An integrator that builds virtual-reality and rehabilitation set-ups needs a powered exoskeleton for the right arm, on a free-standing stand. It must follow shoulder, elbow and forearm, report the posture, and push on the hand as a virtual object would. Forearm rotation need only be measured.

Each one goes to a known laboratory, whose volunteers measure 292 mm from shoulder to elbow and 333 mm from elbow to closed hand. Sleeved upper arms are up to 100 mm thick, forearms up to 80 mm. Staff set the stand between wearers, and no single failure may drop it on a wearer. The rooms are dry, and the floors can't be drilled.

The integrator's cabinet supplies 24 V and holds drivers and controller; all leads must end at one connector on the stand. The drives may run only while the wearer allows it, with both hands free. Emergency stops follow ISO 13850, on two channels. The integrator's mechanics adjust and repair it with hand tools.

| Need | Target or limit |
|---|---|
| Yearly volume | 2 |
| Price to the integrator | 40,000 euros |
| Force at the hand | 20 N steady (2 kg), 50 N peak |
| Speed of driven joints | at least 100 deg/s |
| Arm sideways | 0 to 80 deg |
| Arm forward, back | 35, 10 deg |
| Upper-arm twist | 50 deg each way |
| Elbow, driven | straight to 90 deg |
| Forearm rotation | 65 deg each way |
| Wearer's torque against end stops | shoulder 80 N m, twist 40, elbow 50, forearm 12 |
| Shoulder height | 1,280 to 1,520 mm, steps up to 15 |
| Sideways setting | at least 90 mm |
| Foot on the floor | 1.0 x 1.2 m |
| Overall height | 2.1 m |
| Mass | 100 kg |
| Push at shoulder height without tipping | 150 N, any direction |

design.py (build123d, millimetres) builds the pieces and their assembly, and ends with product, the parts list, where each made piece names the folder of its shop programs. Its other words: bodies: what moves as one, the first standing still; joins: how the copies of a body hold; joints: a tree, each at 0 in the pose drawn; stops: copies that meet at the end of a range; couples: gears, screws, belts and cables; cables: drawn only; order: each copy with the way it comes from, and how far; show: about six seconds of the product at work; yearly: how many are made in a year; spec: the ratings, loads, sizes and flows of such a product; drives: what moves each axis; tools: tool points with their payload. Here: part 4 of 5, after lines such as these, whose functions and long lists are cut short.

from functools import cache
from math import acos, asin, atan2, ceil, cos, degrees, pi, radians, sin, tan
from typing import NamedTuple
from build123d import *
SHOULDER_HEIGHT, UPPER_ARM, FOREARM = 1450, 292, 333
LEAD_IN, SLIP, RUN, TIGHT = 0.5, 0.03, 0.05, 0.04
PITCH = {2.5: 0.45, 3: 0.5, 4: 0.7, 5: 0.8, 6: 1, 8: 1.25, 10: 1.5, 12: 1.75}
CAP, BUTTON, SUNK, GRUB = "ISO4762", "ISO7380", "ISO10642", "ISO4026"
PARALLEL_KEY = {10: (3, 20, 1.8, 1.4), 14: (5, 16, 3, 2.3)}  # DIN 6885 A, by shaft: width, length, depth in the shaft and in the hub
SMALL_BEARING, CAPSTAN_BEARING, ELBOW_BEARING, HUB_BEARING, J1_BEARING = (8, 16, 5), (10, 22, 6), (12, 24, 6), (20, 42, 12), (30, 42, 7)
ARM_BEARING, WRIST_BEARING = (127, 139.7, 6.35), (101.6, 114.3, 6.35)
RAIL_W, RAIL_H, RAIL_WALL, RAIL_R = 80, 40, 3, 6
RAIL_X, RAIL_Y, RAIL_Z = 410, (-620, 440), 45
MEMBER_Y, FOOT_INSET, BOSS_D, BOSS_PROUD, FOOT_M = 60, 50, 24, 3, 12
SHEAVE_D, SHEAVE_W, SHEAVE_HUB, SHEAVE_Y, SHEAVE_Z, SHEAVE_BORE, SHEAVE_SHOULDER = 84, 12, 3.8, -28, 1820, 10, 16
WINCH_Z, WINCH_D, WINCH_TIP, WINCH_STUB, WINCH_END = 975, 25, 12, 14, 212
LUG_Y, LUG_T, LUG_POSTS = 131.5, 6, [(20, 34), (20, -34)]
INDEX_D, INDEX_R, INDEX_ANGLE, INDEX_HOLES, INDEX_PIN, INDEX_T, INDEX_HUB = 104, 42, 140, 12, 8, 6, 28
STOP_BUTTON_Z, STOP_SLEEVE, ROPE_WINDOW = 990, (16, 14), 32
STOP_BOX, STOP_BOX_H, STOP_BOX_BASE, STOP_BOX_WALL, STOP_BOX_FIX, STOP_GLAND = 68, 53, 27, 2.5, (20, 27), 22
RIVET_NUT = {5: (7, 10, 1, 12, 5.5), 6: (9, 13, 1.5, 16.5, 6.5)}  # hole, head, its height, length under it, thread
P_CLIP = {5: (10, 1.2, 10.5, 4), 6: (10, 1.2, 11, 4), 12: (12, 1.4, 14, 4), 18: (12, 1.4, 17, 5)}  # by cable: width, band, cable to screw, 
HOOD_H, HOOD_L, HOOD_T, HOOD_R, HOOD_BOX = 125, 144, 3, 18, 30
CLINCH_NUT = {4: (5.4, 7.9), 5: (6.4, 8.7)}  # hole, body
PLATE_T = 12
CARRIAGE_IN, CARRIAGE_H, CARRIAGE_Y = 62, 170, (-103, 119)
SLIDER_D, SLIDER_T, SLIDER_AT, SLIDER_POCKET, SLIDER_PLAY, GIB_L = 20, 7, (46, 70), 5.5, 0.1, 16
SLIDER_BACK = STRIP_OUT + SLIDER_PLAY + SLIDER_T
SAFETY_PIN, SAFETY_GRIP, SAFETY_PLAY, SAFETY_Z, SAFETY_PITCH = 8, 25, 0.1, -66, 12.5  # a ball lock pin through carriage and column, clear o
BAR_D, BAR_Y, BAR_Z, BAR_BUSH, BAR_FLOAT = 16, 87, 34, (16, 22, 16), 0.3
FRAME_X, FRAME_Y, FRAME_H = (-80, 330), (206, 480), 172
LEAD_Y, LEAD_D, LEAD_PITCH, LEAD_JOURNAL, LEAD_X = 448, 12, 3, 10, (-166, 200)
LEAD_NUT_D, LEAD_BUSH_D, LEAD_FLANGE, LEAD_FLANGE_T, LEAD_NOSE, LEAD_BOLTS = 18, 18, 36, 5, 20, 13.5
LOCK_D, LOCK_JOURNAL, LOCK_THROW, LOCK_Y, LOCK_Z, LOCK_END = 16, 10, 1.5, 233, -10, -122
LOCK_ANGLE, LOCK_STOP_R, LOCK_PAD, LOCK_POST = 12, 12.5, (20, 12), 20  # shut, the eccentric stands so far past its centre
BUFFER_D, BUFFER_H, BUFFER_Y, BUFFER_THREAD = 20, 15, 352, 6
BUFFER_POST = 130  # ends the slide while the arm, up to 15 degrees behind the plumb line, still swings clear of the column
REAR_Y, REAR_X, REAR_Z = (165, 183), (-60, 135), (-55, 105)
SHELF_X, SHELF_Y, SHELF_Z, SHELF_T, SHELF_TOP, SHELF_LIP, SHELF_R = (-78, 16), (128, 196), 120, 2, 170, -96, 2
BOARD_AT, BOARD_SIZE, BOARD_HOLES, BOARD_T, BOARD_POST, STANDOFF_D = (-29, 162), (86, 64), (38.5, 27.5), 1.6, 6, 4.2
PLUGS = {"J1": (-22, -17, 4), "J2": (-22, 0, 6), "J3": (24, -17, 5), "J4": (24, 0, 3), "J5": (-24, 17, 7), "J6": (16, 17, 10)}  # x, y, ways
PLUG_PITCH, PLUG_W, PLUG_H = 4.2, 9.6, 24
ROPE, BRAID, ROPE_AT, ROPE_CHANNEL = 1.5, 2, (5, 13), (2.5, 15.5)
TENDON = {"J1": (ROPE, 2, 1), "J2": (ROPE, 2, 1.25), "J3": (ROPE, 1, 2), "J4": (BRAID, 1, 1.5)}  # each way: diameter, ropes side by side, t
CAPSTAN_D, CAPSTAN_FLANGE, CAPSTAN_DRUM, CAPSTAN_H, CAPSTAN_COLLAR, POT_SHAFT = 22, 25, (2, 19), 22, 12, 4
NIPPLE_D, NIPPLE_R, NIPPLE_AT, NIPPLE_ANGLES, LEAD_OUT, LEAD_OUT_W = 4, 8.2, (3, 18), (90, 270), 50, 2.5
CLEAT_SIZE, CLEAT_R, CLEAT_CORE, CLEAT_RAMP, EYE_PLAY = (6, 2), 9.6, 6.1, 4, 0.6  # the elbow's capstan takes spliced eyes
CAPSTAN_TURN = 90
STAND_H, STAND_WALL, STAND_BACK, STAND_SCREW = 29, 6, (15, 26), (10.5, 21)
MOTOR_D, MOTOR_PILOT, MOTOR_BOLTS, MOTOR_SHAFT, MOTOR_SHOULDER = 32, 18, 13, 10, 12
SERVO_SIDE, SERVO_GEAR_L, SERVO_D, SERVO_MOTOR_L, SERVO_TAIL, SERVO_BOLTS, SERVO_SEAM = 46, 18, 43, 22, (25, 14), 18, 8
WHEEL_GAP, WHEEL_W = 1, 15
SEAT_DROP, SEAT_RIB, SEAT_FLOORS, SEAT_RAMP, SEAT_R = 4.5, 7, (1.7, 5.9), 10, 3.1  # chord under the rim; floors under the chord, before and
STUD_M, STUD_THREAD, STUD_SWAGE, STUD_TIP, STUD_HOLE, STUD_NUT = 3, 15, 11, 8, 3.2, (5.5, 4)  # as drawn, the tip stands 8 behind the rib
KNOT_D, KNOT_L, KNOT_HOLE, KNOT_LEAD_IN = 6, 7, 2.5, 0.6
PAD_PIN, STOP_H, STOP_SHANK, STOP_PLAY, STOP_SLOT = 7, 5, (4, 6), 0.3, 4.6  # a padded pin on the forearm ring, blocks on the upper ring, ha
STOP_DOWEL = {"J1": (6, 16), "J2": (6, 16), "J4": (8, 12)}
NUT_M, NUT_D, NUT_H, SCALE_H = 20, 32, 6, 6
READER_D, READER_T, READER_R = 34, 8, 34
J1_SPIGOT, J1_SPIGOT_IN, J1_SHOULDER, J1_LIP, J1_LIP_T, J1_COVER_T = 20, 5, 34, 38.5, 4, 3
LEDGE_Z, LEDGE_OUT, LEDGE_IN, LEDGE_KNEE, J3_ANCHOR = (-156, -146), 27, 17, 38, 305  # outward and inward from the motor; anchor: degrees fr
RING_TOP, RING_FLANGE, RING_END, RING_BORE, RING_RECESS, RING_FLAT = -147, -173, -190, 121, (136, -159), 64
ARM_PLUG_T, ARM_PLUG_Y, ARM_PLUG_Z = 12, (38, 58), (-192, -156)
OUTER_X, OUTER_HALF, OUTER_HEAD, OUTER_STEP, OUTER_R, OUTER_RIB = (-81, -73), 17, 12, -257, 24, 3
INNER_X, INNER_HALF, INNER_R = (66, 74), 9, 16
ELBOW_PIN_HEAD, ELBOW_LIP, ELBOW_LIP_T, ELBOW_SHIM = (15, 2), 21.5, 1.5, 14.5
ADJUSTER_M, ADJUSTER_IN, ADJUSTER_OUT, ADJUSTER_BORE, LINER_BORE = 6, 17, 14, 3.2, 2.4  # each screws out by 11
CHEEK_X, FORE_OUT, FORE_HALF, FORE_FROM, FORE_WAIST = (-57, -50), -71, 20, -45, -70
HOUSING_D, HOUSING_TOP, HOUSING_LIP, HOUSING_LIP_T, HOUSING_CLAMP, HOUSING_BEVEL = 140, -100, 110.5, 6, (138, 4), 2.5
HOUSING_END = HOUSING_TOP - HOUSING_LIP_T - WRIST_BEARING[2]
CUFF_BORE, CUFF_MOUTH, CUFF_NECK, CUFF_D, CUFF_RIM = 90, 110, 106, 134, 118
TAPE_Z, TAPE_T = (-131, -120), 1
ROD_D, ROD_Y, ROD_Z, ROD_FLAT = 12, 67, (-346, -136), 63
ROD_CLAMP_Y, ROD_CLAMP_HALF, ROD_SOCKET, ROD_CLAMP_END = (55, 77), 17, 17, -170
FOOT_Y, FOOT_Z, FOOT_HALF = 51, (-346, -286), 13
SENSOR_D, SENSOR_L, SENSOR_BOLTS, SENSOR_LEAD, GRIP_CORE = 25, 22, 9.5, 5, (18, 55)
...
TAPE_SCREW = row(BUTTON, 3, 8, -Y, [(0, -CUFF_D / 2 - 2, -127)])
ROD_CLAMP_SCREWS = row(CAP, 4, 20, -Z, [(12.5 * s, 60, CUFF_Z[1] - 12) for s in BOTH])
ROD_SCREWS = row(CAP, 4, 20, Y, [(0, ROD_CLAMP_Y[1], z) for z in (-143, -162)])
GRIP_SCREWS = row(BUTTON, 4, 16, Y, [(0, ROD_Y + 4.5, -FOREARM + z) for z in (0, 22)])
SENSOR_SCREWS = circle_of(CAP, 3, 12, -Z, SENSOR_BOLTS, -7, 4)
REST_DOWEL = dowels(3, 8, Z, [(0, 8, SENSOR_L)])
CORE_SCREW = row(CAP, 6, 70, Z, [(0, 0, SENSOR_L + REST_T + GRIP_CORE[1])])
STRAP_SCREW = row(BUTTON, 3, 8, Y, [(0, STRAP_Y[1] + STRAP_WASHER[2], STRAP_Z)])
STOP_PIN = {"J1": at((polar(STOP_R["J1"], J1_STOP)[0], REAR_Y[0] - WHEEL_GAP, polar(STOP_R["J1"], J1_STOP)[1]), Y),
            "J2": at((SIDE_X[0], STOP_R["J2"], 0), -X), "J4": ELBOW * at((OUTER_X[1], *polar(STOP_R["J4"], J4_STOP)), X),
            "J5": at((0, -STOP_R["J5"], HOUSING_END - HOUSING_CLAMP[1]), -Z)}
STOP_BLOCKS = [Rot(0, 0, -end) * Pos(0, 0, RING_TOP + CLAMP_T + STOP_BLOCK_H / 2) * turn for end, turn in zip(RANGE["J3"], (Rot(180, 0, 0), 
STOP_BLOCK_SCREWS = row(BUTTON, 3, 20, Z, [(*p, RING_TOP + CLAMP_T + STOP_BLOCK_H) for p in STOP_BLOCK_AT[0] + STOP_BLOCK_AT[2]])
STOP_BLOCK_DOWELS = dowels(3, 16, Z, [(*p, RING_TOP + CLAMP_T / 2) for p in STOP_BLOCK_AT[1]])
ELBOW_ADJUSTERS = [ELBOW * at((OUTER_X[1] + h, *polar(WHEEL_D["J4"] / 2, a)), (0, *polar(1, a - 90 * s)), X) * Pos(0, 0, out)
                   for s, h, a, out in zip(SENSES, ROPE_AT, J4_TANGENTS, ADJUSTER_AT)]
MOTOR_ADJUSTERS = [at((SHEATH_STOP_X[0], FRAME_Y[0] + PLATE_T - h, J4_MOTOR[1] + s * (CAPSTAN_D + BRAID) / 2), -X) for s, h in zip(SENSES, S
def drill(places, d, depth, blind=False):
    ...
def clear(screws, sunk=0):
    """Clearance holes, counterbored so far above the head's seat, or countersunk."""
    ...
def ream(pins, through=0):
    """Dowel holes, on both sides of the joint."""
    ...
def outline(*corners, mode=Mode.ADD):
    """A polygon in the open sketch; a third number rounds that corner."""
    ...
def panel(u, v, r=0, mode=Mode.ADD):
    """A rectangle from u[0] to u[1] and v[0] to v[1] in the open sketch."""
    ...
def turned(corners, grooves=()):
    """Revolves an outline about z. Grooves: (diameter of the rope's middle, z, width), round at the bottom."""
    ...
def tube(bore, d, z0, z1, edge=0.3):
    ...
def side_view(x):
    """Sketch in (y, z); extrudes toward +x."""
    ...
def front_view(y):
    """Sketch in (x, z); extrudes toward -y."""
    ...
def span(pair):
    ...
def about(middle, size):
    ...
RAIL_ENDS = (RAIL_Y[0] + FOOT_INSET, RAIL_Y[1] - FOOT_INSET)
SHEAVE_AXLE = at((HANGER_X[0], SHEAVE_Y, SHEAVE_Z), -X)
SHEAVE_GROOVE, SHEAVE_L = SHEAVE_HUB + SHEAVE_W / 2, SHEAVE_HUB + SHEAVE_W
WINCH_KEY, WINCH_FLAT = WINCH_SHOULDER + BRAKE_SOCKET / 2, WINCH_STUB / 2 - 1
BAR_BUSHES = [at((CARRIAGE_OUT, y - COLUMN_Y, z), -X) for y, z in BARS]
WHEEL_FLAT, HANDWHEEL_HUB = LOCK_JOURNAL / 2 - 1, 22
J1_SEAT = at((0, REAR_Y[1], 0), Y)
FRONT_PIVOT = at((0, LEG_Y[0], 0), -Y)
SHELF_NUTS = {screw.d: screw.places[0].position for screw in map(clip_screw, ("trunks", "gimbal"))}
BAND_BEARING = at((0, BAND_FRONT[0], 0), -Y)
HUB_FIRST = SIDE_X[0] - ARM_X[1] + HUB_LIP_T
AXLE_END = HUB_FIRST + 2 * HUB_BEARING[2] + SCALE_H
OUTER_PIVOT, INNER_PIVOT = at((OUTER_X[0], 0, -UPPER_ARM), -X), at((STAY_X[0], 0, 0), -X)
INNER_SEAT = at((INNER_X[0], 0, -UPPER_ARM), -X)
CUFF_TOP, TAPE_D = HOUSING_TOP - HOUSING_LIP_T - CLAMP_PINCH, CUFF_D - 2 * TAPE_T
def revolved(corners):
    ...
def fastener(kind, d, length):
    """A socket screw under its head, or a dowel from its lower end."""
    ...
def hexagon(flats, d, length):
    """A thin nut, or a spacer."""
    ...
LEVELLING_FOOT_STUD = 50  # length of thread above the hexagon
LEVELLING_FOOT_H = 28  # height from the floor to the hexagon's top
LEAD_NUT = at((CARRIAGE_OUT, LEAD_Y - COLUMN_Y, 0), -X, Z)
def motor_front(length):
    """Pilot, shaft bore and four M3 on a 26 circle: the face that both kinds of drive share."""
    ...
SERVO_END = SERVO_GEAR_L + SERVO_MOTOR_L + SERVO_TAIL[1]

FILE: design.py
def make_servo_case():
    with BuildPart() as case:
        with BuildSketch():
            RectangleRounded(SERVO_SIDE, SERVO_SIDE, 7)
        extrude(amount=SERVO_GEAR_L)
        with BuildSketch(Plane.XY.offset(SERVO_SEAM)):  # seam between the gear's housing and the motor's flange
            Rectangle(2 * SERVO_SIDE, 2 * SERVO_SIDE)
            RectangleRounded(SERVO_SIDE - 1, SERVO_SIDE - 1, 6.5, mode=Mode.SUBTRACT)
        extrude(amount=1, mode=Mode.SUBTRACT)
        tail = SERVO_GEAR_L + SERVO_MOTOR_L
        turned([(0, SERVO_GEAR_L), (SERVO_D, SERVO_GEAR_L), (SERVO_D, tail, 1.5), (SERVO_TAIL[0], tail), (SERVO_TAIL[0], SERVO_END, 1.5), (10, SERVO_END), (10, SERVO_END - 2), (0, SERVO_END - 2)])
        with Locations((0, 0, SERVO_GEAR_L)), GridLocations(2 * SERVO_BOLTS, 2 * SERVO_BOLTS, 2, 2):  # the screws of its flange
            add(fastener(CAP, 3, 8))
        with Locations((0, SERVO_D / 2, SERVO_GEAR_L + SERVO_MOTOR_L / 2)):  # keyed socket, open toward the tail
            Box(14, 16, 10)
        motor_front(8)
    return case.part


def make_nipple():
    return revolved(tube(0, NIPPLE_D, -NIPPLE_D / 2, NIPPLE_D / 2, 0.4))


def make_stud():
    """Swaged to a hexagon, by which it is held while its nut is turned."""
    start = STUD_TIP - STUD_THREAD
    with BuildPart() as stud:
        turned([(0, start), (STUD_M, start), (STUD_M, STUD_TIP, 0.3), (0, STUD_TIP)])
        with BuildSketch(Plane.XY.offset(start)):
            RegularPolygon(1.25, 6, major_radius=False)
        extrude(amount=-STUD_SWAGE)
    return stud.part


def make_stud_nut():
    flats, height = STUD_NUT
    with BuildPart() as nut:
        add(hexagon(flats, STUD_M, 0.6 * height))
        turned([(STUD_M, 0.6 * height), (flats - 0.3, 0.6 * height), (flats - 0.3, height, 0.4), (STUD_M, height)])
    return nut.part


def make_eye():
    with BuildPart() as eye:
        with BuildSketch():
            for grown, mode in ((2 * BRAID, Mode.ADD), (0, Mode.SUBTRACT)):
                SlotOverall(*(size + grown + EYE_PLAY for size in CLEAT_SIZE), mode=mode)
        extrude(amount=BRAID / 2, both=True)
        fillet(eye.edges().filter_by(Plane.XY), 0.4 * BRAID)
    return eye.part


def make_knot():
    return revolved([(0, 0), (KNOT_D, 0, 0.6), (KNOT_D, KNOT_L, 1.5), (0, KNOT_L)])


def make_adjuster():
    with BuildPart() as adjuster:
        turned([(ADJUSTER_BORE, -ADJUSTER_IN, 0.3), (ADJUSTER_M, -ADJUSTER_IN, LEAD_IN), (ADJUSTER_M, 6), (8, 6), (8, ADJUSTER_OUT, LEAD_IN), (5.2, ADJUSTER_OUT), (5.2, 7), (ADJUSTER_BORE, 7)])
        with BuildSketch():  # lock nut
            RegularPolygon(4.5, 6, major_radius=False)
            Circle(ADJUSTER_BORE / 2, mode=Mode.SUBTRACT)
        extrude(amount=3)
    return adjuster.part


def make_liner():
    """The end of the sheath's PTFE liner runs on through the adjuster and a little beyond, so that the braid touches no metal."""
    return revolved([(LINER_BORE, -ADJUSTER_IN - 2), (ADJUSTER_BORE - 0.1, -ADJUSTER_IN - 2), (ADJUSTER_BORE - 0.1, 7), (5, 7), (5, ADJUSTER_OUT + 2), (LINER_BORE, ADJUSTER_OUT + 2)])


def make_stop_pin():
    return revolved([(0, -STOP_SHANK[1]), (STOP_SHANK[0] + 0.08, -STOP_SHANK[1], 0.4), (STOP_SHANK[0] + 0.08, 0), (PAD_PIN, 0), (PAD_PIN, STOP_H, 0.3), (0, STOP_H)])


def make_shaft_nut():
    with BuildPart() as nut:
        turned(tube(NUT_M, NUT_D, 0, NUT_H, 0.4))
        with PolarLocations(NUT_D / 2, 4, 45):
            Box(3, 4, 3 * NUT_H, mode=Mode.SUBTRACT)
    return nut.part


def make_scale_ring():
    return revolved([(NUT_M + SLIP, 0), (25.5, 0), (25.5, 2.5), (NUT_D, 2.5), (NUT_D, SCALE_H), (NUT_M + SLIP, SCALE_H)])


def make_reader():
    with BuildPart() as reader:
        turned([(0, 0), (READER_D, 0), (READER_D, READER_T, 1), (11, READER_T), (11, READER_T + 2, LEAD_IN), (0, READER_T + 2)])
        clear(READER_SCREWS, sunk=4)
    return reader.part


def make_turns_pot():
    with BuildPart() as pot:
        turned([(POT_SHAFT + 0.1, 0), (22, 0), (22, 40, 1), (0, 40), (0, 6), (POT_SHAFT + 0.1, 6)])
        with BuildSketch():
            SlotOverall(36, 8)
            Circle(5, mode=Mode.SUBTRACT)
        extrude(amount=2)
        clear(J3_POT_SCREWS)
    return pot.part


def make_twist_sensor_shaft():
    """Slit and slightly spread, so that it grips in the drive's hollow shaft and still pulls out by hand."""
    grip, mouth = POT_SHAFT + TIGHT, -4
    with BuildPart() as shaft:
        turned([(0, -10), (grip, -10, 0.3), (grip, mouth), (POT_SHAFT - SLIP, mouth), (POT_SHAFT - SLIP, 6, 0.3), (0, 6)])
        with BuildSketch(side_view(-POT_SHAFT)):
            panel(about(0, 0.5), (-11, -2))
        extrude(amount=2 * POT_SHAFT, mode=Mode.SUBTRACT)
    return shaft.part


def make_arm_connector():
    with BuildPart() as plug:
        with BuildSketch(side_view(ARM_PLUG_X[0])):
            panel(ARM_PLUG_Y, ARM_PLUG_Z, 1.5)
        extrude(amount=ARM_PLUG_T)
        with BuildSketch(side_view(LEDGE_EDGE)):  # mounting ear
            panel(about(sum(ARM_PLUG_Y) / 2, 32), (LEDGE_Z[0] - 1, LEDGE_Z[1]), 1)
        extrude(amount=-3)
        clear(ARM_PLUG_SCREWS)
    return plug.part

def make_ring_pot():
    with BuildPart() as pot:
        turned(tube(17.1, 26, 0, 6))
        with BuildSketch():
            panel((-8, 8), (10, 22), 1.5)
        extrude(amount=2)
        clear(J4_POT_SCREWS)
    return pot.part


def make_read_head():
    rim = -HOUSING_D / 2 - 1
    with BuildPart() as head:
        with BuildSketch(front_view(0)):
            outline((FORE_OUT, -76), (FORE_OUT - 5, -76), (FORE_OUT - 5, TAPE_Z[0], 2), (-CUFF_D / 2 - 0.6, TAPE_Z[0]), (-CUFF_D / 2 - 0.6, TAPE_Z[1]), (rim, TAPE_Z[1] + 2))
        extrude(amount=5, both=True)
        with BuildSketch(side_view(FORE_OUT)):
            panel((-12, 12), (-90, -76), 2)
        extrude(amount=-5)
        clear(HEAD_SCREWS)
    return head.part


def make_tape():
    with BuildPart() as tape:
        turned([(TAPE_D, TAPE_Z[0] + 0.2), (CUFF_D, TAPE_Z[0] + 0.2), (CUFF_D, TAPE_Z[1] - 0.2), (TAPE_D, TAPE_Z[1] - 0.2)])
        with Locations((0, -CUFF_D / 2, sum(TAPE_Z) / 2)):  # its two ends
            Box(4, 8, 20, mode=Mode.SUBTRACT)
    return tape.part


def make_tape_clamp():
    with BuildPart() as clamp:
        with BuildSketch(Plane.XY.offset(TAPE_Z[0])):
            panel((-6, 6), (-CUFF_D / 2 - 2, -CUFF_D / 2 + 1))
            Circle(CUFF_D / 2, mode=Mode.SUBTRACT)
        extrude(amount=span(TAPE_Z) - 1)
        clear(TAPE_SCREW)
    return clamp.part


def make_strap():
    with BuildPart() as strap:
        with BuildSketch(Plane.XY.offset(STRAP_Z)):
            panel((STRAP_LAP[0], 2 * STRAP_HALF), (2 * STRAP_TOP, STRAP_LAP[1]))  # its end laps over the top of the wrist
            for t, mode in ((-STRAP_T, Mode.INTERSECT), (0, Mode.ADD), (STRAP_T, Mode.SUBTRACT)):
                w, (top, low) = STRAP_HALF - t, (STRAP_Y[0] + t, STRAP_Y[1] - t)
                outline((-w, top, w - 1), (w, top, w - 1), (w, low, w - 10), (-w, low, w - 10), mode=mode)
        extrude(amount=STRAP_W / 2, both=True)
        clear(STRAP_SCREW)
    return strap.part


def make_force_sensor():
    with BuildPart() as sensor:
        turned([(0, 0), (SENSOR_D, 0, 0.3), (SENSOR_D, 16), (SENSOR_D - 2, 16), (SENSOR_D - 2, 17), (SENSOR_D, 17), (SENSOR_D, SENSOR_L, 0.3), (6, SENSOR_L), (6, SENSOR_L - 10), (0, SENSOR_L - 10)])
        drill(SENSOR_SCREWS.places, SENSOR_SCREWS.d, SENSOR_SCREWS.length + 1.5)
        ream(REST_DOWEL)
    return sensor.part


def board_plug(ways):
    """Header and mated plug, with its latch and the wires' cells."""
    with BuildPart() as plug:
        Box(ways * PLUG_PITCH + 1.2, PLUG_W, PLUG_H, align=(Align.CENTER, Align.CENTER, Align.MIN))
        with Locations((0, -PLUG_W / 2 - 1, PLUG_H / 2 + 3)):
            Box(4, 2, 14)
        with BuildSketch(Plane.XY.offset(PLUG_H)):
            with GridLocations(PLUG_PITCH, PLUG_PITCH, ways, 2):
                Rectangle(3.4, 3.4)
        extrude(amount=-2, mode=Mode.SUBTRACT)
    return plug.part


# ================================================================ every copy, in the order of assembly
FRAMES = {"stand": COLUMN, "winch": COLUMN, "lock pin": COLUMN, "sheave": COLUMN, "pedal": COLUMN, "carriage": CARRIAGE, "safety pin": CARRIAGE,
          "frame": SHOULDER, "lead screw": SHOULDER, "lock": SHOULDER, "gimbal": GIMBAL, "upper arm": UPPER, "elbow link": TURNING, "forearm": FORE, "hand": HAND}
CARRIER = {"J1": "frame", "J2": "gimbal", "J3": "upper arm", "J4": "frame"}
MOVED = {"J1": "gimbal", "J2": "upper arm", "J3": "elbow link", "J4": "forearm", "J5": "hand"}
FRAMES.update({f"{j} capstan": FRAMES[CARRIER[j]] for j in CARRIER})
PLACES, BODIES, JOINS, STANDARD, NAMED = {}, {body: [] for body in FRAMES}, [], {}, {}
SCREW_NAMES = {CAP: "Cap screw M", BUTTON: "Button screw M", SUNK: "Countersunk screw M", GRUB: "Set screw M", "ISO2338": "Dowel "}


def point(body, p=(0, 0, 0)):
    return [round(v, 3) for v in (FRAMES[body] * Pos(p)).position]


def way_of(body, way):
    return [round(v, 5) for v in (FRAMES[body] * Pos(way)).position - FRAMES[body].position]


def add_copy(piece, body, place=HERE, join=None, tag=None):
    """Enters one copy; join is (the other copy, the kind of join), and tag a name to find it by later."""
    PLACES.setdefault(piece, []).append(FRAMES[body] * place)
    name = f"{piece}-{len(PLACES[piece])}"
    BODIES[body].append(name)
    if join:
        JOINS.append([name, *join])
    NAMED[tag] = name
    return name


def step(names, body, way, travel):
    return {"put": names, "from": way_of(body, way), "travel": travel}


def first(piece, body, place=HERE):
    return {"put": [add_copy(piece, body, place)]}


def put(piece, body, way, travel, *places, join=None, tag=None):
    return step([add_copy(piece, body, p, join, tag) for p in places or [HERE]], body, way, travel)


def axial(piece, body, travel, *places, join=None, tag=None):
    """Steps for copies that go in against their own z."""
    ways = {}
    for p in places:
        ways.setdefault(tuple(round(v, 4) + 0.0 for v in Plane(p).z_dir), []).append(p)
    return [put(piece, body, way, travel, *these, join=join, tag=tag) for way, these in ways.items()]


def fasten(screws, body):
    piece = f"{SCREW_NAMES[screws.kind]}{screws.d:g}x{screws.length:g}"
    STANDARD[piece] = screws[:3]
    return axial(piece, body, screws.length + 2, *screws.places)


def dowel(pins, body, into, side=1, tag=None):
    piece = f"Dowel {pins.d:g}x{pins.length:g}"
    STANDARD[piece] = pins[:3]
    return [put(piece, body, Plane(pins.places[0]).z_dir * side, pins.length + 2, *(p * Pos(0, 0, -pins.length / 2) for p in pins.places), join=(into, "press"), tag=tag)]


def bearing(name, outer_body, inner_body, place, way, travel, pressed=None):
    """Both rings go in together; place is in the outer ring's frame."""
    inner_place = FRAMES[inner_body].inverse() * FRAMES[outer_body] * place
    rings = [add_copy(f"{name} outer ring", outer_body, place, pressed and (pressed, "press")), add_copy(f"{name} inner ring", inner_body, inner_place)]
    return step(rings, outer_body, way, travel)


def group(name, body, way, travel, *steps):
    return [{"group": name, "steps": list(steps)}, step([f"@{name}"], body, way, travel)]


def drive(joint, plate):
    """Outboard bearing, then motor, stand and capstan as one, which two screws hold."""
    body, rotor, frame = CARRIER[joint], f"{joint} capstan", DRIVE[joint]
    out, face, keyed, servo = Plane(frame).z_dir, frame * Pos(0, 0, STAND_H), frame * Rot(0, 0, CAPSTAN_TURN), joint == "J2"
    kind = "Twist " if joint == "J3" else "Shoulder "
    steps = [bearing("Capstan bearing", body, rotor, frame * Pos(0, 0, -CAPSTAN_BEARING[2]), out, 10, plate), *dowel(STAND_DOWEL.on(frame), body, plate)]
    parts = ["Servo case"] if servo else [kind + p for p in ("gearhead", "motor adapter", "motor", "brush cap", "encoder", "motor plug")]
    motor = [add_copy(p, body, face) for p in parts] + [add_copy("Servo shaft" if servo else kind + "gearhead shaft", rotor, keyed * Pos(0, 0, STAND_H), (steps[0]["put"][1], "press"), f"{joint} shaft")]
    NAMED[f"{joint} motor"] = motor[0]
    drum, end, places = ("Elbow capstan", "Tendon eye", EYES) if joint == "J4" else ("Capstan", "Tendon nipple", [p for way in NIPPLES for p in way[:TENDON[joint][1]]])
    key = put("Capstan key", rotor, Plane(keyed).x_dir, 10, keyed * Pos(0, 0, CAPSTAN_H / 2), join=(motor[-1], "press"))
    return [*steps, *group(f"{joint} drive", body, out, 30, first("Servo block" if servo else "Motor stand", body, frame),
                           *group(f"{joint} keyed motor", body, out, 40, {"put": motor}, key), *fasten(MOTOR_SCREWS.on(frame), body),
                           *group(f"{joint} wound capstan", rotor, -out, 32, first(drum, rotor, keyed), *axial(end, rotor, 10, *(keyed * p for p in places)))),
            *fasten((BLOCK_SCREWS if servo else STAND_SCREWS).on(frame), body)]


def tendons(joint):
    """Once the drive is on, each steel rope's stud goes through its rib, and its own nut stretches it to half of its peak pull; there are 10 of travel.
    The braid's bare end is threaded through adjusters, sheath and rib, and only then knotted and drawn back on to the rib.
    Its adjusters stretch it to 100 N only, so that the idle braid goes slack under load and doesn't drag in its sheath."""
    body, ends = MOVED[joint], [WHEEL[joint] * p for way in TENDON_ENDS[joint] for p in way]
    if joint == "J4":
        return [put("Tendon knot", body, -X, 3 * KNOT_L, ends[0]), *axial("Tendon knot", body, 3 * KNOT_L, ends[1])]
    return [s for p in ends for s in (put("Tendon stud", body, -Plane(p).z_dir, STUD_TIP + SEAT_RIB + SEAT_R + 1, p), *axial("Tendon nut", body, STUD_TIP + 1, p))]


def adjusters(body, places):
    return [s for p in places[::-1] for piece, travel in (("Sheath adjuster", 2), ("Sheath end", ADJUSTER_OUT + 4)) for s in axial(piece, body, ADJUSTER_IN + travel, p)]


def stop_pin(joint, body, into):
    return axial("Stop pin", body, 10, STOP_PIN[joint], join=(into, "press"), tag=f"{joint} stop")


def stop_dowel(joint, body, into):
    piece = "Elbow stop dowel" if joint == "J4" else "Stop dowel"
    return axial(piece, body, 14, STOP_PIN[joint] * Pos(0, 0, STOP_H - STOP_DOWEL[joint][1]), join=(into, "press"), tag=f"{joint} stop")


def clip(name, body):
    d, place = CLIPS[name]
    return [*axial(f"Cable clip {d}", body, 12, place), *fasten(clip_screw(name), body)]


def sliders(gibs, plate):
    return [*fasten(gibs, "carriage"), *axial("Gib nut", "carriage", 10, *(p * Pos(0, 0, CARRIAGE_IN + PLATE_T - SLIDER_BACK - GIB_L) for p in gibs.places)),
            *axial("Slider", "carriage", 8, *(p * at((0, 0, -GIB_L), -Z) for p in gibs.places), join=(plate, "press"))]


def wheel_on(piece, body, place, flat, grub):
    return [*axial(piece, body, 30, place), *fasten(row(GRUB, 5, grub, X, [(flat + grub, 0, 8)]).on(place), body)]


LEGS = [Pos(s * RAIL_X, y, 0) for s in BOTH for y in RAIL_ENDS]
LEAD_SCREW = at((FRAME_X[0], LEAD_Y, 0), -X, -Y)
LOCK = at((FRAME_X[0], LOCK_Y, LOCK_Z), -X, (0, *polar(1, LOCK_ANGLE)))
COLLAR = LEAD_SCREW * Pos(0, 0, PLATE_T + LEAD_NOSE + 0.1)
SAFETY_OUT = SAFETY_GRIP + SAFETY_PIN + 2
ROD_TIES = (FOOT_Z[1] + 24, ROD_CLAMP_END - 26)  # for the force sensor's lead


def carriage_side(k, turn):
    name = f"Carriage side-{k}"
    return [first("Carriage side", "carriage", turn), *sliders(SIDE_GIBS.on(turn), name),
            *axial("Bar bush", "carriage", 16, *(turn * p for p in BAR_BUSHES), join=(name, "press"))]


def carriage_face(k, turn):
    name = f"Carriage face-{k}"
    return [first("Carriage face", "carriage", turn), *sliders(FACE_GIBS.on(turn), name),
            *(s for end in (HERE, TURN_OVER) for s in dowel(CARRIAGE_DOWELS.on(turn * end), "carriage", name, -1))]


def lift_stop(k):
    screw = LIFT_STOPS._replace(places=LIFT_STOPS.places[k:k + 1])
    return [*axial("Stop sleeve", "stand", 20, screw.places[0] * Pos(0, 0, -STOP_SLEEVE[1])), *fasten(screw, "stand")]


def frame_end(turn, post=0):
    seats = [turn * at((FRAME_X[0], BUFFER_Y, BAR_Z * s), X) for s in BOTH]
    return [first("Frame end", "frame", turn), *axial("Buffer post", "frame", 20, *seats * bool(post)),
            *axial("Buffer", "frame", 20, *(p * Pos(0, 0, post) for p in seats)), *fasten(BUFFER_SCREWS.on(turn), "frame")]


# All screws go in with medium thread locker. The corner strips are greased, and the sliders are set to the column as it is.
ORDER = [
    # foot: MIG welded, then painted
    first("Foot rail", "stand", Pos(-RAIL_X, 0, 0)),
    put("Foot member", "stand", X, 30, *(Pos(0, s * MEMBER_Y, 0) for s in BOTH), join=("Foot rail-1", "weld")),
    put("Foot rail", "stand", X, 30, Pos(RAIL_X, 0, 0), join=("Foot member-1", "weld")),
    put("Ballast", "stand", Y, 900, Pos(RAIL_X, 0, 0)), *fasten(BALLAST_SCREWS.on(Pos(RAIL_X, 0, 0)), "stand"),  # before the bosses bar its way
    put("Foot boss", "stand", Z, 50, *(p * Pos(0, 0, RAIL_Z) for p in LEGS[:2]), join=("Foot rail-1", "weld")),
    put("Foot boss", "stand", Z, 50, *(p * Pos(0, 0, RAIL_Z) for p in LEGS[2:]), join=("Foot rail-2", "weld")),
    put("Foot pad", "stand", Z, 20, join=("Foot member-1", "weld")),
    *(s for k, x in enumerate((-RAIL_X, RAIL_X), 1) for s in axial("Tube plug", "stand", 20, *(at((x, y, RAIL_Z + RAIL_H / 2), Y * s, X) for s, y in zip(BOTH, RAIL_Y)), join=(f"Foot rail-{k}", "press"))),
    put("Lock nut", "stand", -Z, 10, *(p * Pos(0, 0, RAIL_Z - BOSS_PROUD - 6) for p in LEGS)),
    *(step([add_copy(f"Levelling foot {p}", "stand", leg * Pos(0, 0, LEVELLING_FOOT_H)) for p in ("stud", "base")], "stand", -Z, 80) for leg in LEGS),
    put("Rivet nut M5", "stand", Z, 15, *(Pos(-RAIL_X, 0, 0) * p for p in RAIL_NUTS), join=("Foot rail-1", "crimp")),
    put("Base connector", "stand", Z, 20, Pos(-RAIL_X, SOCKET_Y, SOCKET_Z)), *fasten(SOCKET_SCREWS.on(Pos(-RAIL_X, 0, 0)), "stand"),
    step([add_copy("Pedal base", "stand", PEDAL), add_copy("Pedal treadle", "pedal", PEDAL), add_copy("Pedal stop button", "stand", PEDAL * Pos(0, 0, HOOD_H + HOOD_BOX - STOP_BOX_H))], "stand", Z, 40),
    # column
    *group("column", "stand", Z, 30, first("Column flange", "stand"), put("Column", "stand", Z, 30, join=("Column flange-1", "weld"))),
    *fasten(FLANGE_SCREWS, "stand"), *axial("Rivet nut M6", "stand", 20, *COLUMN_NUTS, join=("Column-1", "crimp")),
    *(put("Corner strip", "stand", (turn * Pos(1, 1, 0)).position.normalized(), 40, turn) for turn in QUARTERS),
    *fasten(STRIP_SCREWS.on(*QUARTERS), "stand"),
    *lift_stop(0),
    # lift carriage, slid on from above
    *group("carriage", "carriage", Z, 520, *carriage_side(1, HERE), *group("front face", "carriage", X, 30, *carriage_face(1, HERE)), *group("rear face", "carriage", X, 30, *carriage_face(2, QUARTERS[2])),
           *fasten(CARRIAGE_SCREWS, "carriage"), *group("inner side", "carriage", X, 30, *carriage_side(2, TURN_OVER)), *fasten(CARRIAGE_SCREWS.on(TURN_OVER), "carriage"),
           *axial("Rope terminal", "carriage", 15, *ROPE_END.places),
           *axial("Lock post", "carriage", 20, LOCK_SEAT), *axial("Lock pad", "carriage", 35, LOCK_SEAT * Pos(0, 0, LOCK_POST))),
    *lift_stop(1), *axial("Safety pin", "safety pin", SAFETY_OUT, SAFETY_SEAT),
    *group("cap", "stand", Z, 110, first("Sheave hanger", "stand"), *axial("Sheave", "sheave", 20, SHEAVE_AXLE * Pos(0, 0, (SHEAVE_SHOULDER - SHEAVE_L) / 2)), *axial("Sheave bolt", "stand", 32, SHEAVE_AXLE),
           *group("lid", "stand", Z, 60, first("Column cap", "stand"), put("Rope keeper", "stand", -Z, 20), *fasten(KEEPER_SCREWS, "stand")), *fasten(HANGER_SCREWS, "stand")),
    *fasten(CAP_SCREWS, "stand"),
    # winch
    *axial("Winch front bush", "stand", 15, at((0, -WALL, WINCH_Z), -Y), join=("Column-1", "press")),
    *axial("Winch rear bush", "stand", 22, at((0, WALL, WINCH_Z), Y), join=("Column-1", "press")),
    *group("winch shaft", "winch", Y, 125, first("Winch shaft", "winch", WINCH), put("Winch key", "winch", Plane(WINCH).x_dir, 10, WINCH * Pos(0, 0, WINCH_KEY), join=("Winch shaft-1", "press"))),
    step([add_copy("Load brake housing", "stand"), add_copy("Load brake rotor", "winch", WINCH)], "stand", Y, 30), *fasten(BRAKE_SCREWS, "stand"),
    *axial("Lug post", "stand", 20, *(at((x, BRAKE_FACE, WINCH_Z + z), Y) for x, z in LUG_POSTS)),
    put("Index lug", "stand", Y, 85), *fasten(LUG_SCREWS, "stand"),
    *axial("Index disc", "winch", 80, INDEX), *fasten(INDEX_SCREW.on(INDEX), "winch"),
    *wheel_on("Winch handwheel", "winch", WINCH * Pos(0, 0, WALL + WINCH_END - 26), WINCH_FLAT, 10),
    *axial("Lock pin", "lock pin", 100, INDEX * Pos(INDEX_R, 0, 0)),
    *axial("Stop button box", "stand", 20, STOP_BUTTON), *fasten(BUTTON_SCREWS, "stand"), step([add_copy(p, "stand", STOP_BUTTON) for p in ("Stop button lid", "Stop button")], "stand", X, 20),
    *clip("column top", "stand"), *clip("column foot", "stand"),
    # cross frame
    step([add_copy("Lead nut", "carriage", LEAD_NUT), add_copy("Lead screw", "lead screw", LEAD_SCREW)], "frame", -X, 90), *fasten(NUT_SCREWS, "carriage"),
    put("Guide bar", "frame", -X, 420, *(at((FRAME_X[0] - 3, y, z), X) for y, z in BARS)),
    *group("inner end", "frame", X, 30, *frame_end(FAR_END)),
    put("Frame back", "frame", Y, 30), *dowel(BACK_DOWELS.on(FAR_END), "frame", "Frame end-1", -1), *fasten(BACK_SCREWS.on(FAR_END), "frame"),
    # shoulder head with J1, built on the bench
    *group("shoulder", "frame", -Y, 40,
           first("Rear plate", "frame"),
           *(bearing("J1 bearing", "frame", "gimbal", J1_SHAFT * Pos(0, 0, J1_LIP_T + k * J1_BEARING[2]), Y, 18) for k in (0, 1)),
           put("J1 cover", "frame", Y, 10), *fasten(J1_COVER_SCREWS, "frame"),
           *group("gimbal", "gimbal", -Y, 45,
                  first("Gimbal band", "gimbal"), bearing("Front bearing", "gimbal", "frame", BAND_BEARING * Pos(0, 0, -SMALL_BEARING[2]), -Y, 8, "Gimbal band-1"),
                  *dowel(J1_WHEEL_DOWEL, "gimbal", "Gimbal band-1"), put("J1 wheel", "gimbal", Y, 20, WHEEL["J1"]), *fasten(J1_WHEEL_SCREWS, "gimbal"),
                  *axial("J1 shaft", "gimbal", 25, J1_SHAFT), *fasten(J1_SHAFT_SCREW, "gimbal"), *stop_dowel("J1", "gimbal", "J1 wheel-1")),
           *axial("J1 washer", "gimbal", 20, J1_SEAT), *axial("Scale ring", "gimbal", 20, J1_SEAT * Pos(0, 0, J1_COVER_T)), *axial("Shaft nut", "gimbal", 10, J1_SEAT * Pos(0, 0, J1_COVER_T + SCALE_H)),
           *axial("Ring reader", "frame", 15, J1_READER), *fasten(READER_SCREWS.on(J1_READER), "frame"),
           *dowel(BRIDGE_DOWELS, "frame", "Rear plate-1", -1), put("Bridge", "frame", -Y, 30), *fasten(BRIDGE_END_SCREWS, "frame"),
           put("Support block", "frame", Y, 30), *dowel(SUPPORT_DOWELS, "frame", "Support block-1"),
           put("Beam", "frame", Z, 40), *fasten(BEAM_SCREWS, "frame"), *fasten(BRIDGE_SCREWS, "frame"),
           *drive("J1", "Rear plate-1"), *tendons("J1"),
           *dowel(LEG_DOWELS, "frame", "Bridge-1", -1),
           *group("front leg", "frame", -Y, 20, first("Front leg", "frame"), *axial("Front pin", "frame", 25, FRONT_PIVOT, join=("Front leg-1", "press"))),
           *fasten(LEG_SCREWS, "frame"), put("Guard", "frame", -Y, 20), *fasten(GUARD_SCREWS, "frame"),
           put("Frame front", "frame", Y, 30), *fasten(SUPPORT_SCREWS, "frame"),
           put("Motor upright", "frame", Y, 20), *fasten(UPRIGHT_SCREWS, "frame"), *drive("J4", "Motor upright-1"),
           *dowel(SHEATH_STOP_DOWEL, "frame", "Motor upright-1"), put("Sheath stop", "frame", -Y, 10), *fasten(SHEATH_STOP_SCREWS, "frame"), *adjusters("frame", MOTOR_ADJUSTERS)),
    *dowel(FRONT_DOWELS.on(FAR_END), "frame", "Frame end-1", -1), *fasten(FRONT_SCREWS.on(FAR_END), "frame"),
    # the outer end closes the frame; the guide bars are clamped last, with the carriage run to each end in turn
    *group("lock bar", "lock", -X, 420, first("Lock bar", "lock", LOCK), *dowel(LOCK_PIN.on(LOCK), "lock", "Lock bar-1", tag="lock bar's pin")),
    *group("outer end", "frame", -X, 160, *frame_end(HERE, BUFFER_POST), *dowel(LOCK_STOP, "frame", "Frame end-2", tag="lock stop")),
    *dowel(FRONT_DOWELS, "frame", "Frame end-2", -1), *dowel(BACK_DOWELS, "frame", "Frame end-2", -1),
    *fasten(FRONT_SCREWS, "frame"), *fasten(BACK_SCREWS, "frame"), *fasten(BAR_SCREWS.on(HERE, FAR_END), "frame"),
    *axial("Lead screw bush", "frame", 95, LEAD_BUSH), *fasten(BUSH_SCREWS.on(LEAD_BUSH), "frame"),
    *axial("Shaft collar", "lead screw", 60, COLLAR), *fasten(row(GRUB, 5, 5, X, [((LEAD_JOURNAL - RUN) / 2 + 5, 0, 5)]).on(COLLAR), "lead screw"),
    *wheel_on("Handwheel", "lead screw", LEAD_SCREW * Pos(0, 0, FRAME_X[0] - LEAD_X[0] - HANDWHEEL_HUB), WHEEL_FLAT, 8),
    *wheel_on("Handwheel", "lock", LOCK * Pos(0, 0, FRAME_X[0] - LOCK_END - HANDWHEEL_HUB), WHEEL_FLAT, 8),
    put("Shelf post", "frame", Z, 20, *(Pos(p.position.X, p.position.Y, REAR_Z[1]) for p in SHELF_SCREWS.places)),
    *group("shelf", "frame", Z, 30, first("Shelf", "frame"),
           put("Board standoff", "frame", -Z, 10, *(BOARD * Pos(p.position.X, p.position.Y, -BOARD_POST - SHELF_T) for p in BOARD_SCREWS.places), join=("Shelf-1", "press")),
           *(put(f"Clinch nut M{d}", "frame", -Z, 10, at((p.X, p.Y, SHELF_TOP - SHELF_T), -Z), join=("Shelf-1", "press")) for d, p in SHELF_NUTS.items())),
    *fasten(SHELF_SCREWS, "frame"),
    *group("board", "frame", Z, 60, first("Junction board", "frame", BOARD),
           *(put(f"Plug {2 * ways} way", "frame", Z, 10, BOARD * Pos(x, y, BOARD_T), join=("Junction board-1", "solder")) for x, y, ways in PLUGS.values())),
    *fasten(BOARD_SCREWS.on(BOARD), "frame"), *clip("trunks", "frame"), *clip("gimbal", "frame"),
    *({"put": [add_copy(f"{colour} cable tie", "frame", place)], "in_place": "tied"} for colour, place in zip(("White", "Black"), TRUNK_TIES)),
    # J2
    *dowel(SIDE_DOWELS, "gimbal", "Gimbal band-1", -1),
    *group("side plate", "gimbal", -X, 20, first("Side plate", "gimbal"), *stop_dowel("J2", "gimbal", "Side plate-1"), *clip("side rear", "gimbal"), *clip("side front", "gimbal")),

    *fasten(SIDE_SCREWS, "gimbal"), *axial("J2 axle", "gimbal", 10, AXLE), *fasten(AXLE_SCREWS.on(AXLE), "gimbal"),
    *group("hub", "upper arm", -X, 45, first("J2 hub", "upper arm", WHEEL["J2"]),
           *(bearing("Hub bearing", "upper arm", "gimbal", AXLE * Pos(0, 0, HUB_FIRST + k * HUB_BEARING[2]), X, 28) for k in (1, 0)),
           put("Arm plate", "upper arm", X, 12), *fasten(HUB_SCREWS, "upper arm")),
    *axial("Scale ring", "gimbal", 15, AXLE * Pos(0, 0, AXLE_END - SCALE_H)), *axial("Shaft nut", "gimbal", 10, AXLE * Pos(0, 0, AXLE_END)),
    *axial("Ring reader", "upper arm", 15, J2_READER), *fasten(READER_SCREWS.on(J2_READER), "upper arm"),
    *drive("J2", "Side plate-1"), *tendons("J2"),
    # J3
    *group("upper ring", "upper arm", X, 60, first("Sleeve", "upper arm"),
           put("Arm outer clamp", "elbow link", -Z, 15),
           bearing("Arm bearing", "elbow link", "upper arm", Pos(0, 0, RING_TOP - ARM_BEARING[2]), -Z, 12),
           put("Arm inner clamp", "upper arm", -Z, 10), *fasten(ARM_INNER_SCREWS, "upper arm"),
           put("Arm ring", "elbow link", -Z, 20), *fasten(ARM_OUTER_SCREWS, "elbow link"),
           *dowel(STOP_BLOCK_DOWELS, "elbow link", "Arm ring-1"), put("Stop block", "elbow link", Z, 12, *STOP_BLOCKS), *fasten(STOP_BLOCK_SCREWS, "elbow link"),
           *group("saddle", "upper arm", -X, 30, first("Motor ledge", "upper arm"), *drive("J3", "Motor ledge-1"),
                  step([add_copy("Twist sensor", "upper arm", J3_POT), add_copy("Twist sensor shaft", "J3 capstan", J3_POT, (NAMED["J3 shaft"], "press"))], "upper arm", Z, 12),
                  *fasten(J3_POT_SCREWS.on(J3_POT), "upper arm"), put("Arm connector", "upper arm", -X, 20), *fasten(ARM_PLUG_SCREWS, "upper arm"),
                  *dowel(LEDGE_DOWELS, "upper arm", "Motor ledge-1"), put("Saddle", "upper arm", Z, 12), *fasten(LEDGE_SCREWS, "upper arm")),
           *dowel(SADDLE_DOWELS, "upper arm", "Saddle-1", -1)),
    *fasten(SADDLE_SCREWS, "upper arm"),
    *dowel(OUTER_DOWEL, "elbow link", "Arm ring-1", -1),
    *group("pinned link", "elbow link", -Z, 30, first("Outer elbow link", "elbow link"), *axial("Elbow pin", "elbow link", 24, OUTER_PIVOT, join=("Outer elbow link-1", "press")),
           *stop_dowel("J4", "elbow link", "Outer elbow link-1")),
    *fasten(OUTER_SCREWS, "elbow link"),
    *tendons("J3"),
    # J4, and the forearm with J5
    *axial("Elbow shim", "elbow link", 16, at((OUTER_X[1], 0, -UPPER_ARM), X)),
    *group("forearm", "forearm", X, 30, first("Forearm housing", "forearm"),
           *dowel(FORE_DOWEL, "forearm", "Forearm housing-1"), *dowel(STAY_DOWEL, "forearm", "Forearm housing-1"),
           *group("outer link", "forearm", Z, 20, first("Elbow pulley", "forearm", WHEEL["J4"]),
                  *(bearing("Elbow bearing", "forearm", "elbow link", WHEEL["J4"] * Pos(0, 0, WHEEL_GAP + ELBOW_LIP_T + k * ELBOW_BEARING[2]), X, 16) for k in (0, 1)),
                  put("Outer forearm link", "forearm", X, 30), *fasten(PULLEY_SCREWS, "forearm")),
           *fasten(FORE_SCREWS, "forearm"),
           *group("stay", "forearm", Z, 20, first("Inner forearm link", "forearm"), *axial("Elbow pin", "forearm", 24, INNER_PIVOT, join=("Inner forearm link-1", "press"))),
           *fasten(STAY_SCREWS, "forearm"),
           *group("cuff", "hand", -Z, 30, first("Cuff", "hand"),
                  {"put": [add_copy("Magnetic tape", "hand", join=("Cuff-1", "glue"))], "in_place": "wound"}, put("Tape clamp", "hand", -Y, 10), *fasten(TAPE_SCREW, "hand"),
                  *group("stop ring", "forearm", Z, 20, first("Forearm outer clamp", "forearm"), *stop_pin("J5", "forearm", "Forearm outer clamp-1")),
                  bearing("Wrist bearing", "forearm", "hand", Pos(0, 0, HOUSING_END), Z, 12), put("Forearm inner clamp", "hand", Z, 10), *fasten(WRIST_INNER_SCREWS, "hand")),
           *(s for half in (WRIST_OUTER_SCREWS.places[:4], WRIST_OUTER_SCREWS.places[4:]) for s in fasten(WRIST_OUTER_SCREWS._replace(places=half), "forearm")),
           put("Read head", "forearm", -X, 15), *fasten(HEAD_SCREWS, "forearm")),
    *axial("Elbow washer", "elbow link", 14, at((ELBOW_END, 0, -UPPER_ARM), X)), *fasten(ELBOW_SCREW, "elbow link"),
    *group("inner link", "elbow link", X, 25, first("Inner elbow link", "elbow link"),
           bearing("Elbow bearing", "elbow link", "forearm", INNER_SEAT * Pos(0, 0, -ELBOW_BEARING[2]), -X, 8, "Inner elbow link-1")),
    *fasten(INNER_SCREWS, "elbow link"),
    step([add_copy("Elbow sensor", "elbow link", J4_POT), add_copy("Elbow sensor rotor", "forearm", at((INNER_X[1], 0, 0), X), ("Elbow pin-2", "press"))], "forearm", X, 12),
    *fasten(J4_POT_SCREWS.on(J4_POT), "elbow link"), *clip("elbow", "elbow link"), *clip("forearm", "forearm"), *clip("stay", "forearm"),
    *dowel(FORK_DOWEL, "elbow link", "Outer elbow link-1"), put("Sheath fork", "elbow link", Y, 20), *fasten(FORK_SCREWS, "elbow link"),
    *adjusters("elbow link", ELBOW_ADJUSTERS), *tendons("J4"),
    # rod, grip and strap
    put("Rod clamp", "hand", -Z, 20), *fasten(ROD_CLAMP_SCREWS, "hand"), put("Rod", "hand", -Z, 40), *fasten(ROD_SCREWS, "hand"),
    *group("grip", "hand", -Y, 20, first("Grip foot", "hand"), *axial("Force sensor", "hand", 15, SENSOR), *fasten(SENSOR_SCREWS.on(SENSOR), "hand"),
           *dowel(REST_DOWEL.on(SENSOR), "hand", "Force sensor-1"), put("Wrist rest", "hand", -Y, 30),
           *axial("Grip core", "hand", 15, SENSOR * Pos(0, 0, SENSOR_L + REST_T)), *fasten(CORE_SCREW.on(SENSOR), "hand"), put("Grip", "hand", -Y, 90, join=("Grip core-1", "glue")),
           put("Wrist strap", "hand", Z, 30), *axial("Strap washer", "hand", 10, STRAP_SCREW.places[0] * Pos(0, 0, -STRAP_WASHER[2])), *fasten(STRAP_SCREW, "hand")),
    *fasten(GRIP_SCREWS, "hand"),
    {"put": [add_copy("Rod cable tie", "hand", Pos(SENSOR_LEAD / 2, ROD_Y, z), ("Rod-1", "tie")) for z in ROD_TIES], "in_place": "tied"},
]
JOINS += [["Foot rail-2", "Foot member-2", "weld"], ["Foot pad-1", "Foot member-2", "weld"]]

# ================================================================ pieces
ALU, STRONG_ALU, STEEL, STAINLESS = "aluminium 6061-T6", "aluminium 7075-T6", "mild steel S235", "stainless steel 303"
BRIGHT, BLACK, PAINT, PALE_GREEN = "aluminium", "#1b1b1d anodised", "black paint", "#a8dccb plastic"
MADE = {
    **{n: (STEEL, PAINT) for n in ("Foot rail", "Ballast", "Foot member", "Foot boss", "Foot pad", "Column flange", "Column")},
    **{n: (ALU, BLACK) for n in ("Rear plate", "Column cap", "Sheave hanger", "Index disc", "Carriage side", "Carriage face", "Frame end", "Frame front", "Frame back", "Support block", "Beam", "Guard",
                                 "Motor upright", "Sheath stop", "Sheath fork", "Forearm outer clamp", "Rod clamp", "Grip foot", "Wrist rest", "Rope keeper")},
    **{n: (ALU, BRIGHT) for n in ("Index lug", "Bridge", "Front leg", "Motor stand", "Servo block", "J1 cover", "J1 wheel", "Side plate", "J2 hub",
                                  "Saddle", "Motor ledge", "Stop block", "Sleeve", "Arm inner clamp", "Arm outer clamp", "Arm ring", "Outer elbow link", "Inner elbow link", "Elbow pulley",
                                  "Outer forearm link", "Inner forearm link", "Forearm housing", "Forearm inner clamp", "Cuff")},
    **{n: (STRONG_ALU, BRIGHT) for n in ("Gimbal band", "Arm plate")},  # 8 thick, and the wearer's whole strength goes through them
    **{n: (STAINLESS, "stainless steel") for n in ("Winch shaft", "Lock bar", "Capstan", "Elbow capstan", "J1 shaft", "J1 washer", "J2 axle")},
    **{n: ("phosphor bronze", "bronze") for n in ("Sheave", "Front pin", "Elbow pin")},
    "Corner strip": ("stainless steel 304", "stainless steel"), "Slider": ("acetal (POM)", "white plastic"), "Lead screw bush": ("brass C360", "brass"), "Shelf": ("aluminium 5052-H32", BRIGHT),
    "Rod": (STRONG_ALU, BLACK), "Grip": ("PA12", "black plastic"), "Junction board": ("FR4", "green"),
}


def thread(d, start, end, male=False, pitch=None):
    return {"male": male, "d": d, "pitch": pitch or PITCH[d], "from": list(start), "to": list(end)}


def along_z(d, z0, z1, male=False, pitch=None):
    return thread(d, (0, 0, z0), (0, 0, z1), male, pitch)


def unit(name, material, finish, grams=None, *threads):
    return {"bought": name, "material": material, "finish": finish, **({"grams": grams} if grams else {}), **({"threads": list(threads)} if threads else {})}


def rings(piece, name, grams):
    return {f"{piece} {ring} ring": unit(name, "bearing steel", "ground steel", round(grams * share, 1)) for ring, share in (("outer", 0.62), ("inner", 0.38))}


FACE_THREADS = [thread(3, (p.position.X, p.position.Y, 0), (p.position.X, p.position.Y, 7)) for p in MOTOR_SCREWS.places]


def gearmotor(kind, ratio, torque, peak, band, can, cap):
    name = f"planetary gear motor 32 mm, brushed, 24 V 80 W, 0.1 N m at 7000 rpm, {ratio}:1, {torque} N m, {peak} at peak, keyed 10 mm shaft, 1024-line encoder"
    return {f"{kind} gearhead": unit(name, "steel", "stainless steel", 130, *FACE_THREADS), f"{kind} motor adapter": unit(name, "aluminium and steel", band, 75),
            f"{kind} motor": unit(name, "steel", can, 270), f"{kind} brush cap": unit(name, "PBT", cap, 30),
            f"{kind} encoder": unit(name, "PBT", "black plastic", 15), f"{kind} motor plug": unit(name, "PBT", PALE_GREEN, 1),
            f"{kind} gearhead shaft": unit(name, "steel", "steel", 29)}


SERVO = "flat servo actuator 46 mm, brushless, 24 V 75 W, 0.1 N m at 7000 rpm, strain wave gear 100:1, 7.5 N m, 14 at peak, keyed 10 mm shaft, encoder"
LEAD = "lead screw Tr12 x 3, 366 long, ends machined, with flanged bronze nut"
BRAKE = "load-pressure brake (Weston) for hand winches, 15 N m, keyed bore 14, shaft 14"
PEDAL_UNIT = "three-position enabling foot switch (off, on, off and latched), two channels, 24 V 2 A, non-slip base 132 x 170, with a hood and a 40 mm emergency stop mushroom, 2 NC"
FOOT = "levelling foot M12 x 50, base 50, 450 kg"
BUTTON_UNIT = "emergency stop box 68 x 68 with a 40 mm mushroom, 2 NC, and an M20 gland for 5 to 9 mm cable"
TURNS_POT, RING_POT = "three-turn servo potentiometer 22 mm, 5 k, with a slit 4 mm shaft", "hollow-shaft potentiometer 26 mm, bore 12, 5 k"
BOUGHT = {
    **{n: {"bought": f"{kind} {'' if kind == 'ISO2338' else 'M'}{d:g}x{length:g}"} for n, (kind, d, length) in STANDARD.items()},
    **rings("Capstan bearing", "BEARING 6900", 10), **rings("Front bearing", "BEARING 688", 4), **rings("Elbow bearing", "BEARING 6901", 11),
    **rings("Hub bearing", "angular contact ball bearing 7004 B, 40 degrees, 20 x 42 x 12, matched for pairs", 65), **rings("J1 bearing", "angular contact ball bearing 71806, 30 x 42 x 7", 25),
    **rings("Arm bearing", "thin section bearing 127 x 139.7 x 6.35, four-point, 9 kN", 100), **rings("Wrist bearing", "thin section bearing 101.6 x 114.3 x 6.35, four-point, 7.5 kN", 73),
    **gearmotor("Shoulder", 74, 5.5, 12, "#1c3c86 paint", "#77756e paint", "#3c3c3e plastic"), **gearmotor("Twist", 35, 2.8, 5, "#1590c0 paint", "#b4b0a4 paint", "#6e3444 plastic"),
    "Servo case": unit(SERVO, "aluminium and steel", "#8c8a86 anodised", 380, *FACE_THREADS), "Servo shaft": unit(SERVO, "steel", "steel", 29),
    "Tendon nipple": unit("barrel nipple 4 x 4, fast on its steel rope", "stainless steel", "stainless steel", 0.3),
    "Tendon stud": unit("swage stud M3 x 15 on 1.5 mm wire rope 7x49, 1.3 kN", "stainless steel", "stainless steel", 1.3, along_z(STUD_M, STUD_TIP - STUD_THREAD, STUD_TIP, True)),
    "Tendon nut": {"bought": "ISO10511 M3"},
    "Tendon eye": unit("eye, lock-spliced into the 2 mm UHMWPE braid with 150 buried, 3.4 kN", "UHMWPE cord", "grey plastic", 0.1),
    "Tendon knot": unit("Estar stopper knot, tied in the 2 mm UHMWPE braid, 1.6 kN", "UHMWPE cord", "grey plastic", 0.2),
    **{piece: unit("round-ended key {0} x {0} x {1}, DIN 6885 form A, C45".format(*PARALLEL_KEY[d]), "steel C45", "bright steel") for piece, d in (("Capstan key", MOTOR_SHAFT), ("Winch key", WINCH_STUB))},
    "Sheath adjuster": unit("barrel adjuster M6 x 17 with lock nut, bore 3.2, for 5 mm sheath", "brass", "nickel", 4, along_z(ADJUSTER_M, 0, -ADJUSTER_IN, True)),
    "Sheath end": unit("nosed end of the 5 mm sheath, with its PTFE liner 2.4 x 3.1", "PTFE", "black plastic", 0.5),
    "Stop pin": unit("hardened grooved stop pin 4 x 11 with urethane sleeve 7", "hardened steel", "dark grey plastic", 1.3),
    "Stop dowel": unit("hardened dowel pin 6 m6 x 16, steel, ISO 8734", "hardened steel, 60 HRC", "ground steel", 3.55),
    "Elbow stop dowel": unit("hardened dowel pin 8 m6 x 12, steel, ISO 8734", "hardened steel, 60 HRC", "ground steel", 4.7),
    **{f"Rivet nut M{d}": unit(f"blind rivet nut M{d}, flat head, sheet {grip}, steel", "zinc steel", "zinc steel", None, along_z(d, RIVET_NUT[d][4] - RIVET_NUT[d][3], -RIVET_NUT[d][3]))
       for d, grip in ((5, "0.5-3"), (6, "3-5.5"))},
    **{f"Clinch nut M{d}": {"bought": f"CLINCH M{d}"} for d in CLINCH_NUT},
    **{f"Cable clip {d}": unit(f"nylon P-clip {d} mm, {width} wide, M{screw}, black", "pa6", "black plastic") for d, (width, _, _, screw) in P_CLIP.items()},
    **{f"{kind} cable tie": {**unit("cable tie 3.6 x 200, nylon, 180 N", "pa66", finish, 1), "flexible": True}
       for kind, finish in (("White", "natural white nylon"), ("Black", "black nylon"), ("Rod", "black nylon"))},
    "Shaft nut": unit("self-locking bearing nut M20x1, 32 x 6, the size of KM4, yellow zinc", "steel", "brass", 19, along_z(NUT_M, 0, NUT_H, pitch=1)),
    "Scale ring": unit("magnetic encoder ring 32, bore 20", "steel", "steel", 17), "Ring reader": unit("absolute magnetic encoder reader 34 x 8, 5 V, 14 bit, PWM output", "aluminium", "#8c8a86 anodised", 16),
    "Twist sensor": unit(TURNS_POT, "aluminium", BRIGHT, 26), "Twist sensor shaft": unit(TURNS_POT, "stainless steel", "steel", 2),
    "Elbow sensor": unit(RING_POT, "PBT", "grey plastic", 6), "Elbow sensor rotor": unit(RING_POT, "acetal (POM)", "white plastic", 1),
    "Read head": unit("incremental magnetic encoder read head on a bracket, 5 V", "aluminium", BRIGHT, 12),
    "Magnetic tape": unit("self-adhesive magnetic scale tape 10.6 x 1", "rubber", "black rubber", 14), "Tape clamp": unit("end clamp for magnetic scale tape", "brass", "brass", 2),
    "Elbow shim": unit("spacer sleeve 12 x 14.5 x 2.5", "steel", "steel"), "Elbow washer": unit("washer 6.4 x 14.5 x 1.5", "steel", "steel"),
    "Force sensor": unit("six-axis force sensor 25 x 22, 250 N and 6 N m, overload 2 kN and 40 N m", "stainless steel", "stainless steel", 65, along_z(6, SENSOR_L, SENSOR_L - 10),
                         *(thread(3, (p.position.X, p.position.Y, 0), (p.position.X, p.position.Y, 6.5)) for p in SENSOR_SCREWS.places)),
    "Grip core": unit("aluminium spacer 6.4 x 18 x 55", "aluminium", BRIGHT),
    "Wrist strap": unit("hook-and-loop strap 22 x 260", "polyester fabric", "#66666c fabric", 6),
    "Strap washer": unit("penny washer 3.2 x 14 x 0.8", "stainless steel", "stainless steel"),
    **{f"Plug {2 * ways} way": unit(f"Mini-Fit Jr header and plug, {2 * ways} way, 9 A", "PA6", "white plastic", round(1.4 * ways, 1)) for *_, ways in PLUGS.values()},
    "Arm connector": unit("keyed push-pull connector with mounting ear, 8 way, 7 A, cable plug 12 across", "PBT", PALE_GREEN, 14),
    "Shelf post": unit("aluminium spacer 4.3 x 10 x 15", "aluminium", BRIGHT), "Board standoff": {"bought": "STANDOFF M3x8"},
    "Stop sleeve": unit("steel spacer 6.4 x 16 x 14", "steel", "blackened steel"), "Lug post": unit("steel spacer 6.4 x 16 x 67", "steel", "blackened steel"),
    "Lock nut": {"bought": "ISO4035 M12"}, "Gib nut": {"bought": "ISO4035 M8"},
    "Levelling foot stud": unit(FOOT, "zinc steel", "zinc steel", 71.7, along_z(FOOT_M, 0, LEVELLING_FOOT_STUD, True)),
    "Levelling foot base": unit(FOOT, "pa6", "black plastic", 12.3),
    "Tube plug": unit("ribbed tube plug 80 x 40", "LDPE", "black plastic"),
    "Base connector": unit("heavy-duty connector, 64 contacts, 10 A, in a surface housing with nine glands and a converter from 24 to 5 V, 1 A", "aluminium", "grey paint", 520),
    "Stop button box": unit(BUTTON_UNIT, "abs", "grey plastic", 71), "Stop button lid": unit(BUTTON_UNIT, "abs", "yellow plastic", 40), "Stop button": unit(BUTTON_UNIT, "pa6", "red plastic", 28),
    "Pedal base": unit(PEDAL_UNIT, "pa66", "yellow plastic", 820), "Pedal treadle": unit(PEDAL_UNIT, "pa66", "grey plastic", 60), "Pedal stop button": unit(PEDAL_UNIT, "pa6", "red plastic", 28),
    "Load brake housing": unit(BRAKE, "steel", "blackened steel", 640), "Load brake rotor": unit(BRAKE, "steel", "blackened steel", 320),
    "Sheave bolt": unit("shoulder screw 10 x 16, M8, ISO 7379, 12.9", "alloy steel 12.9", "blackened steel", 24.1, along_z(8, 0, -13, True)),
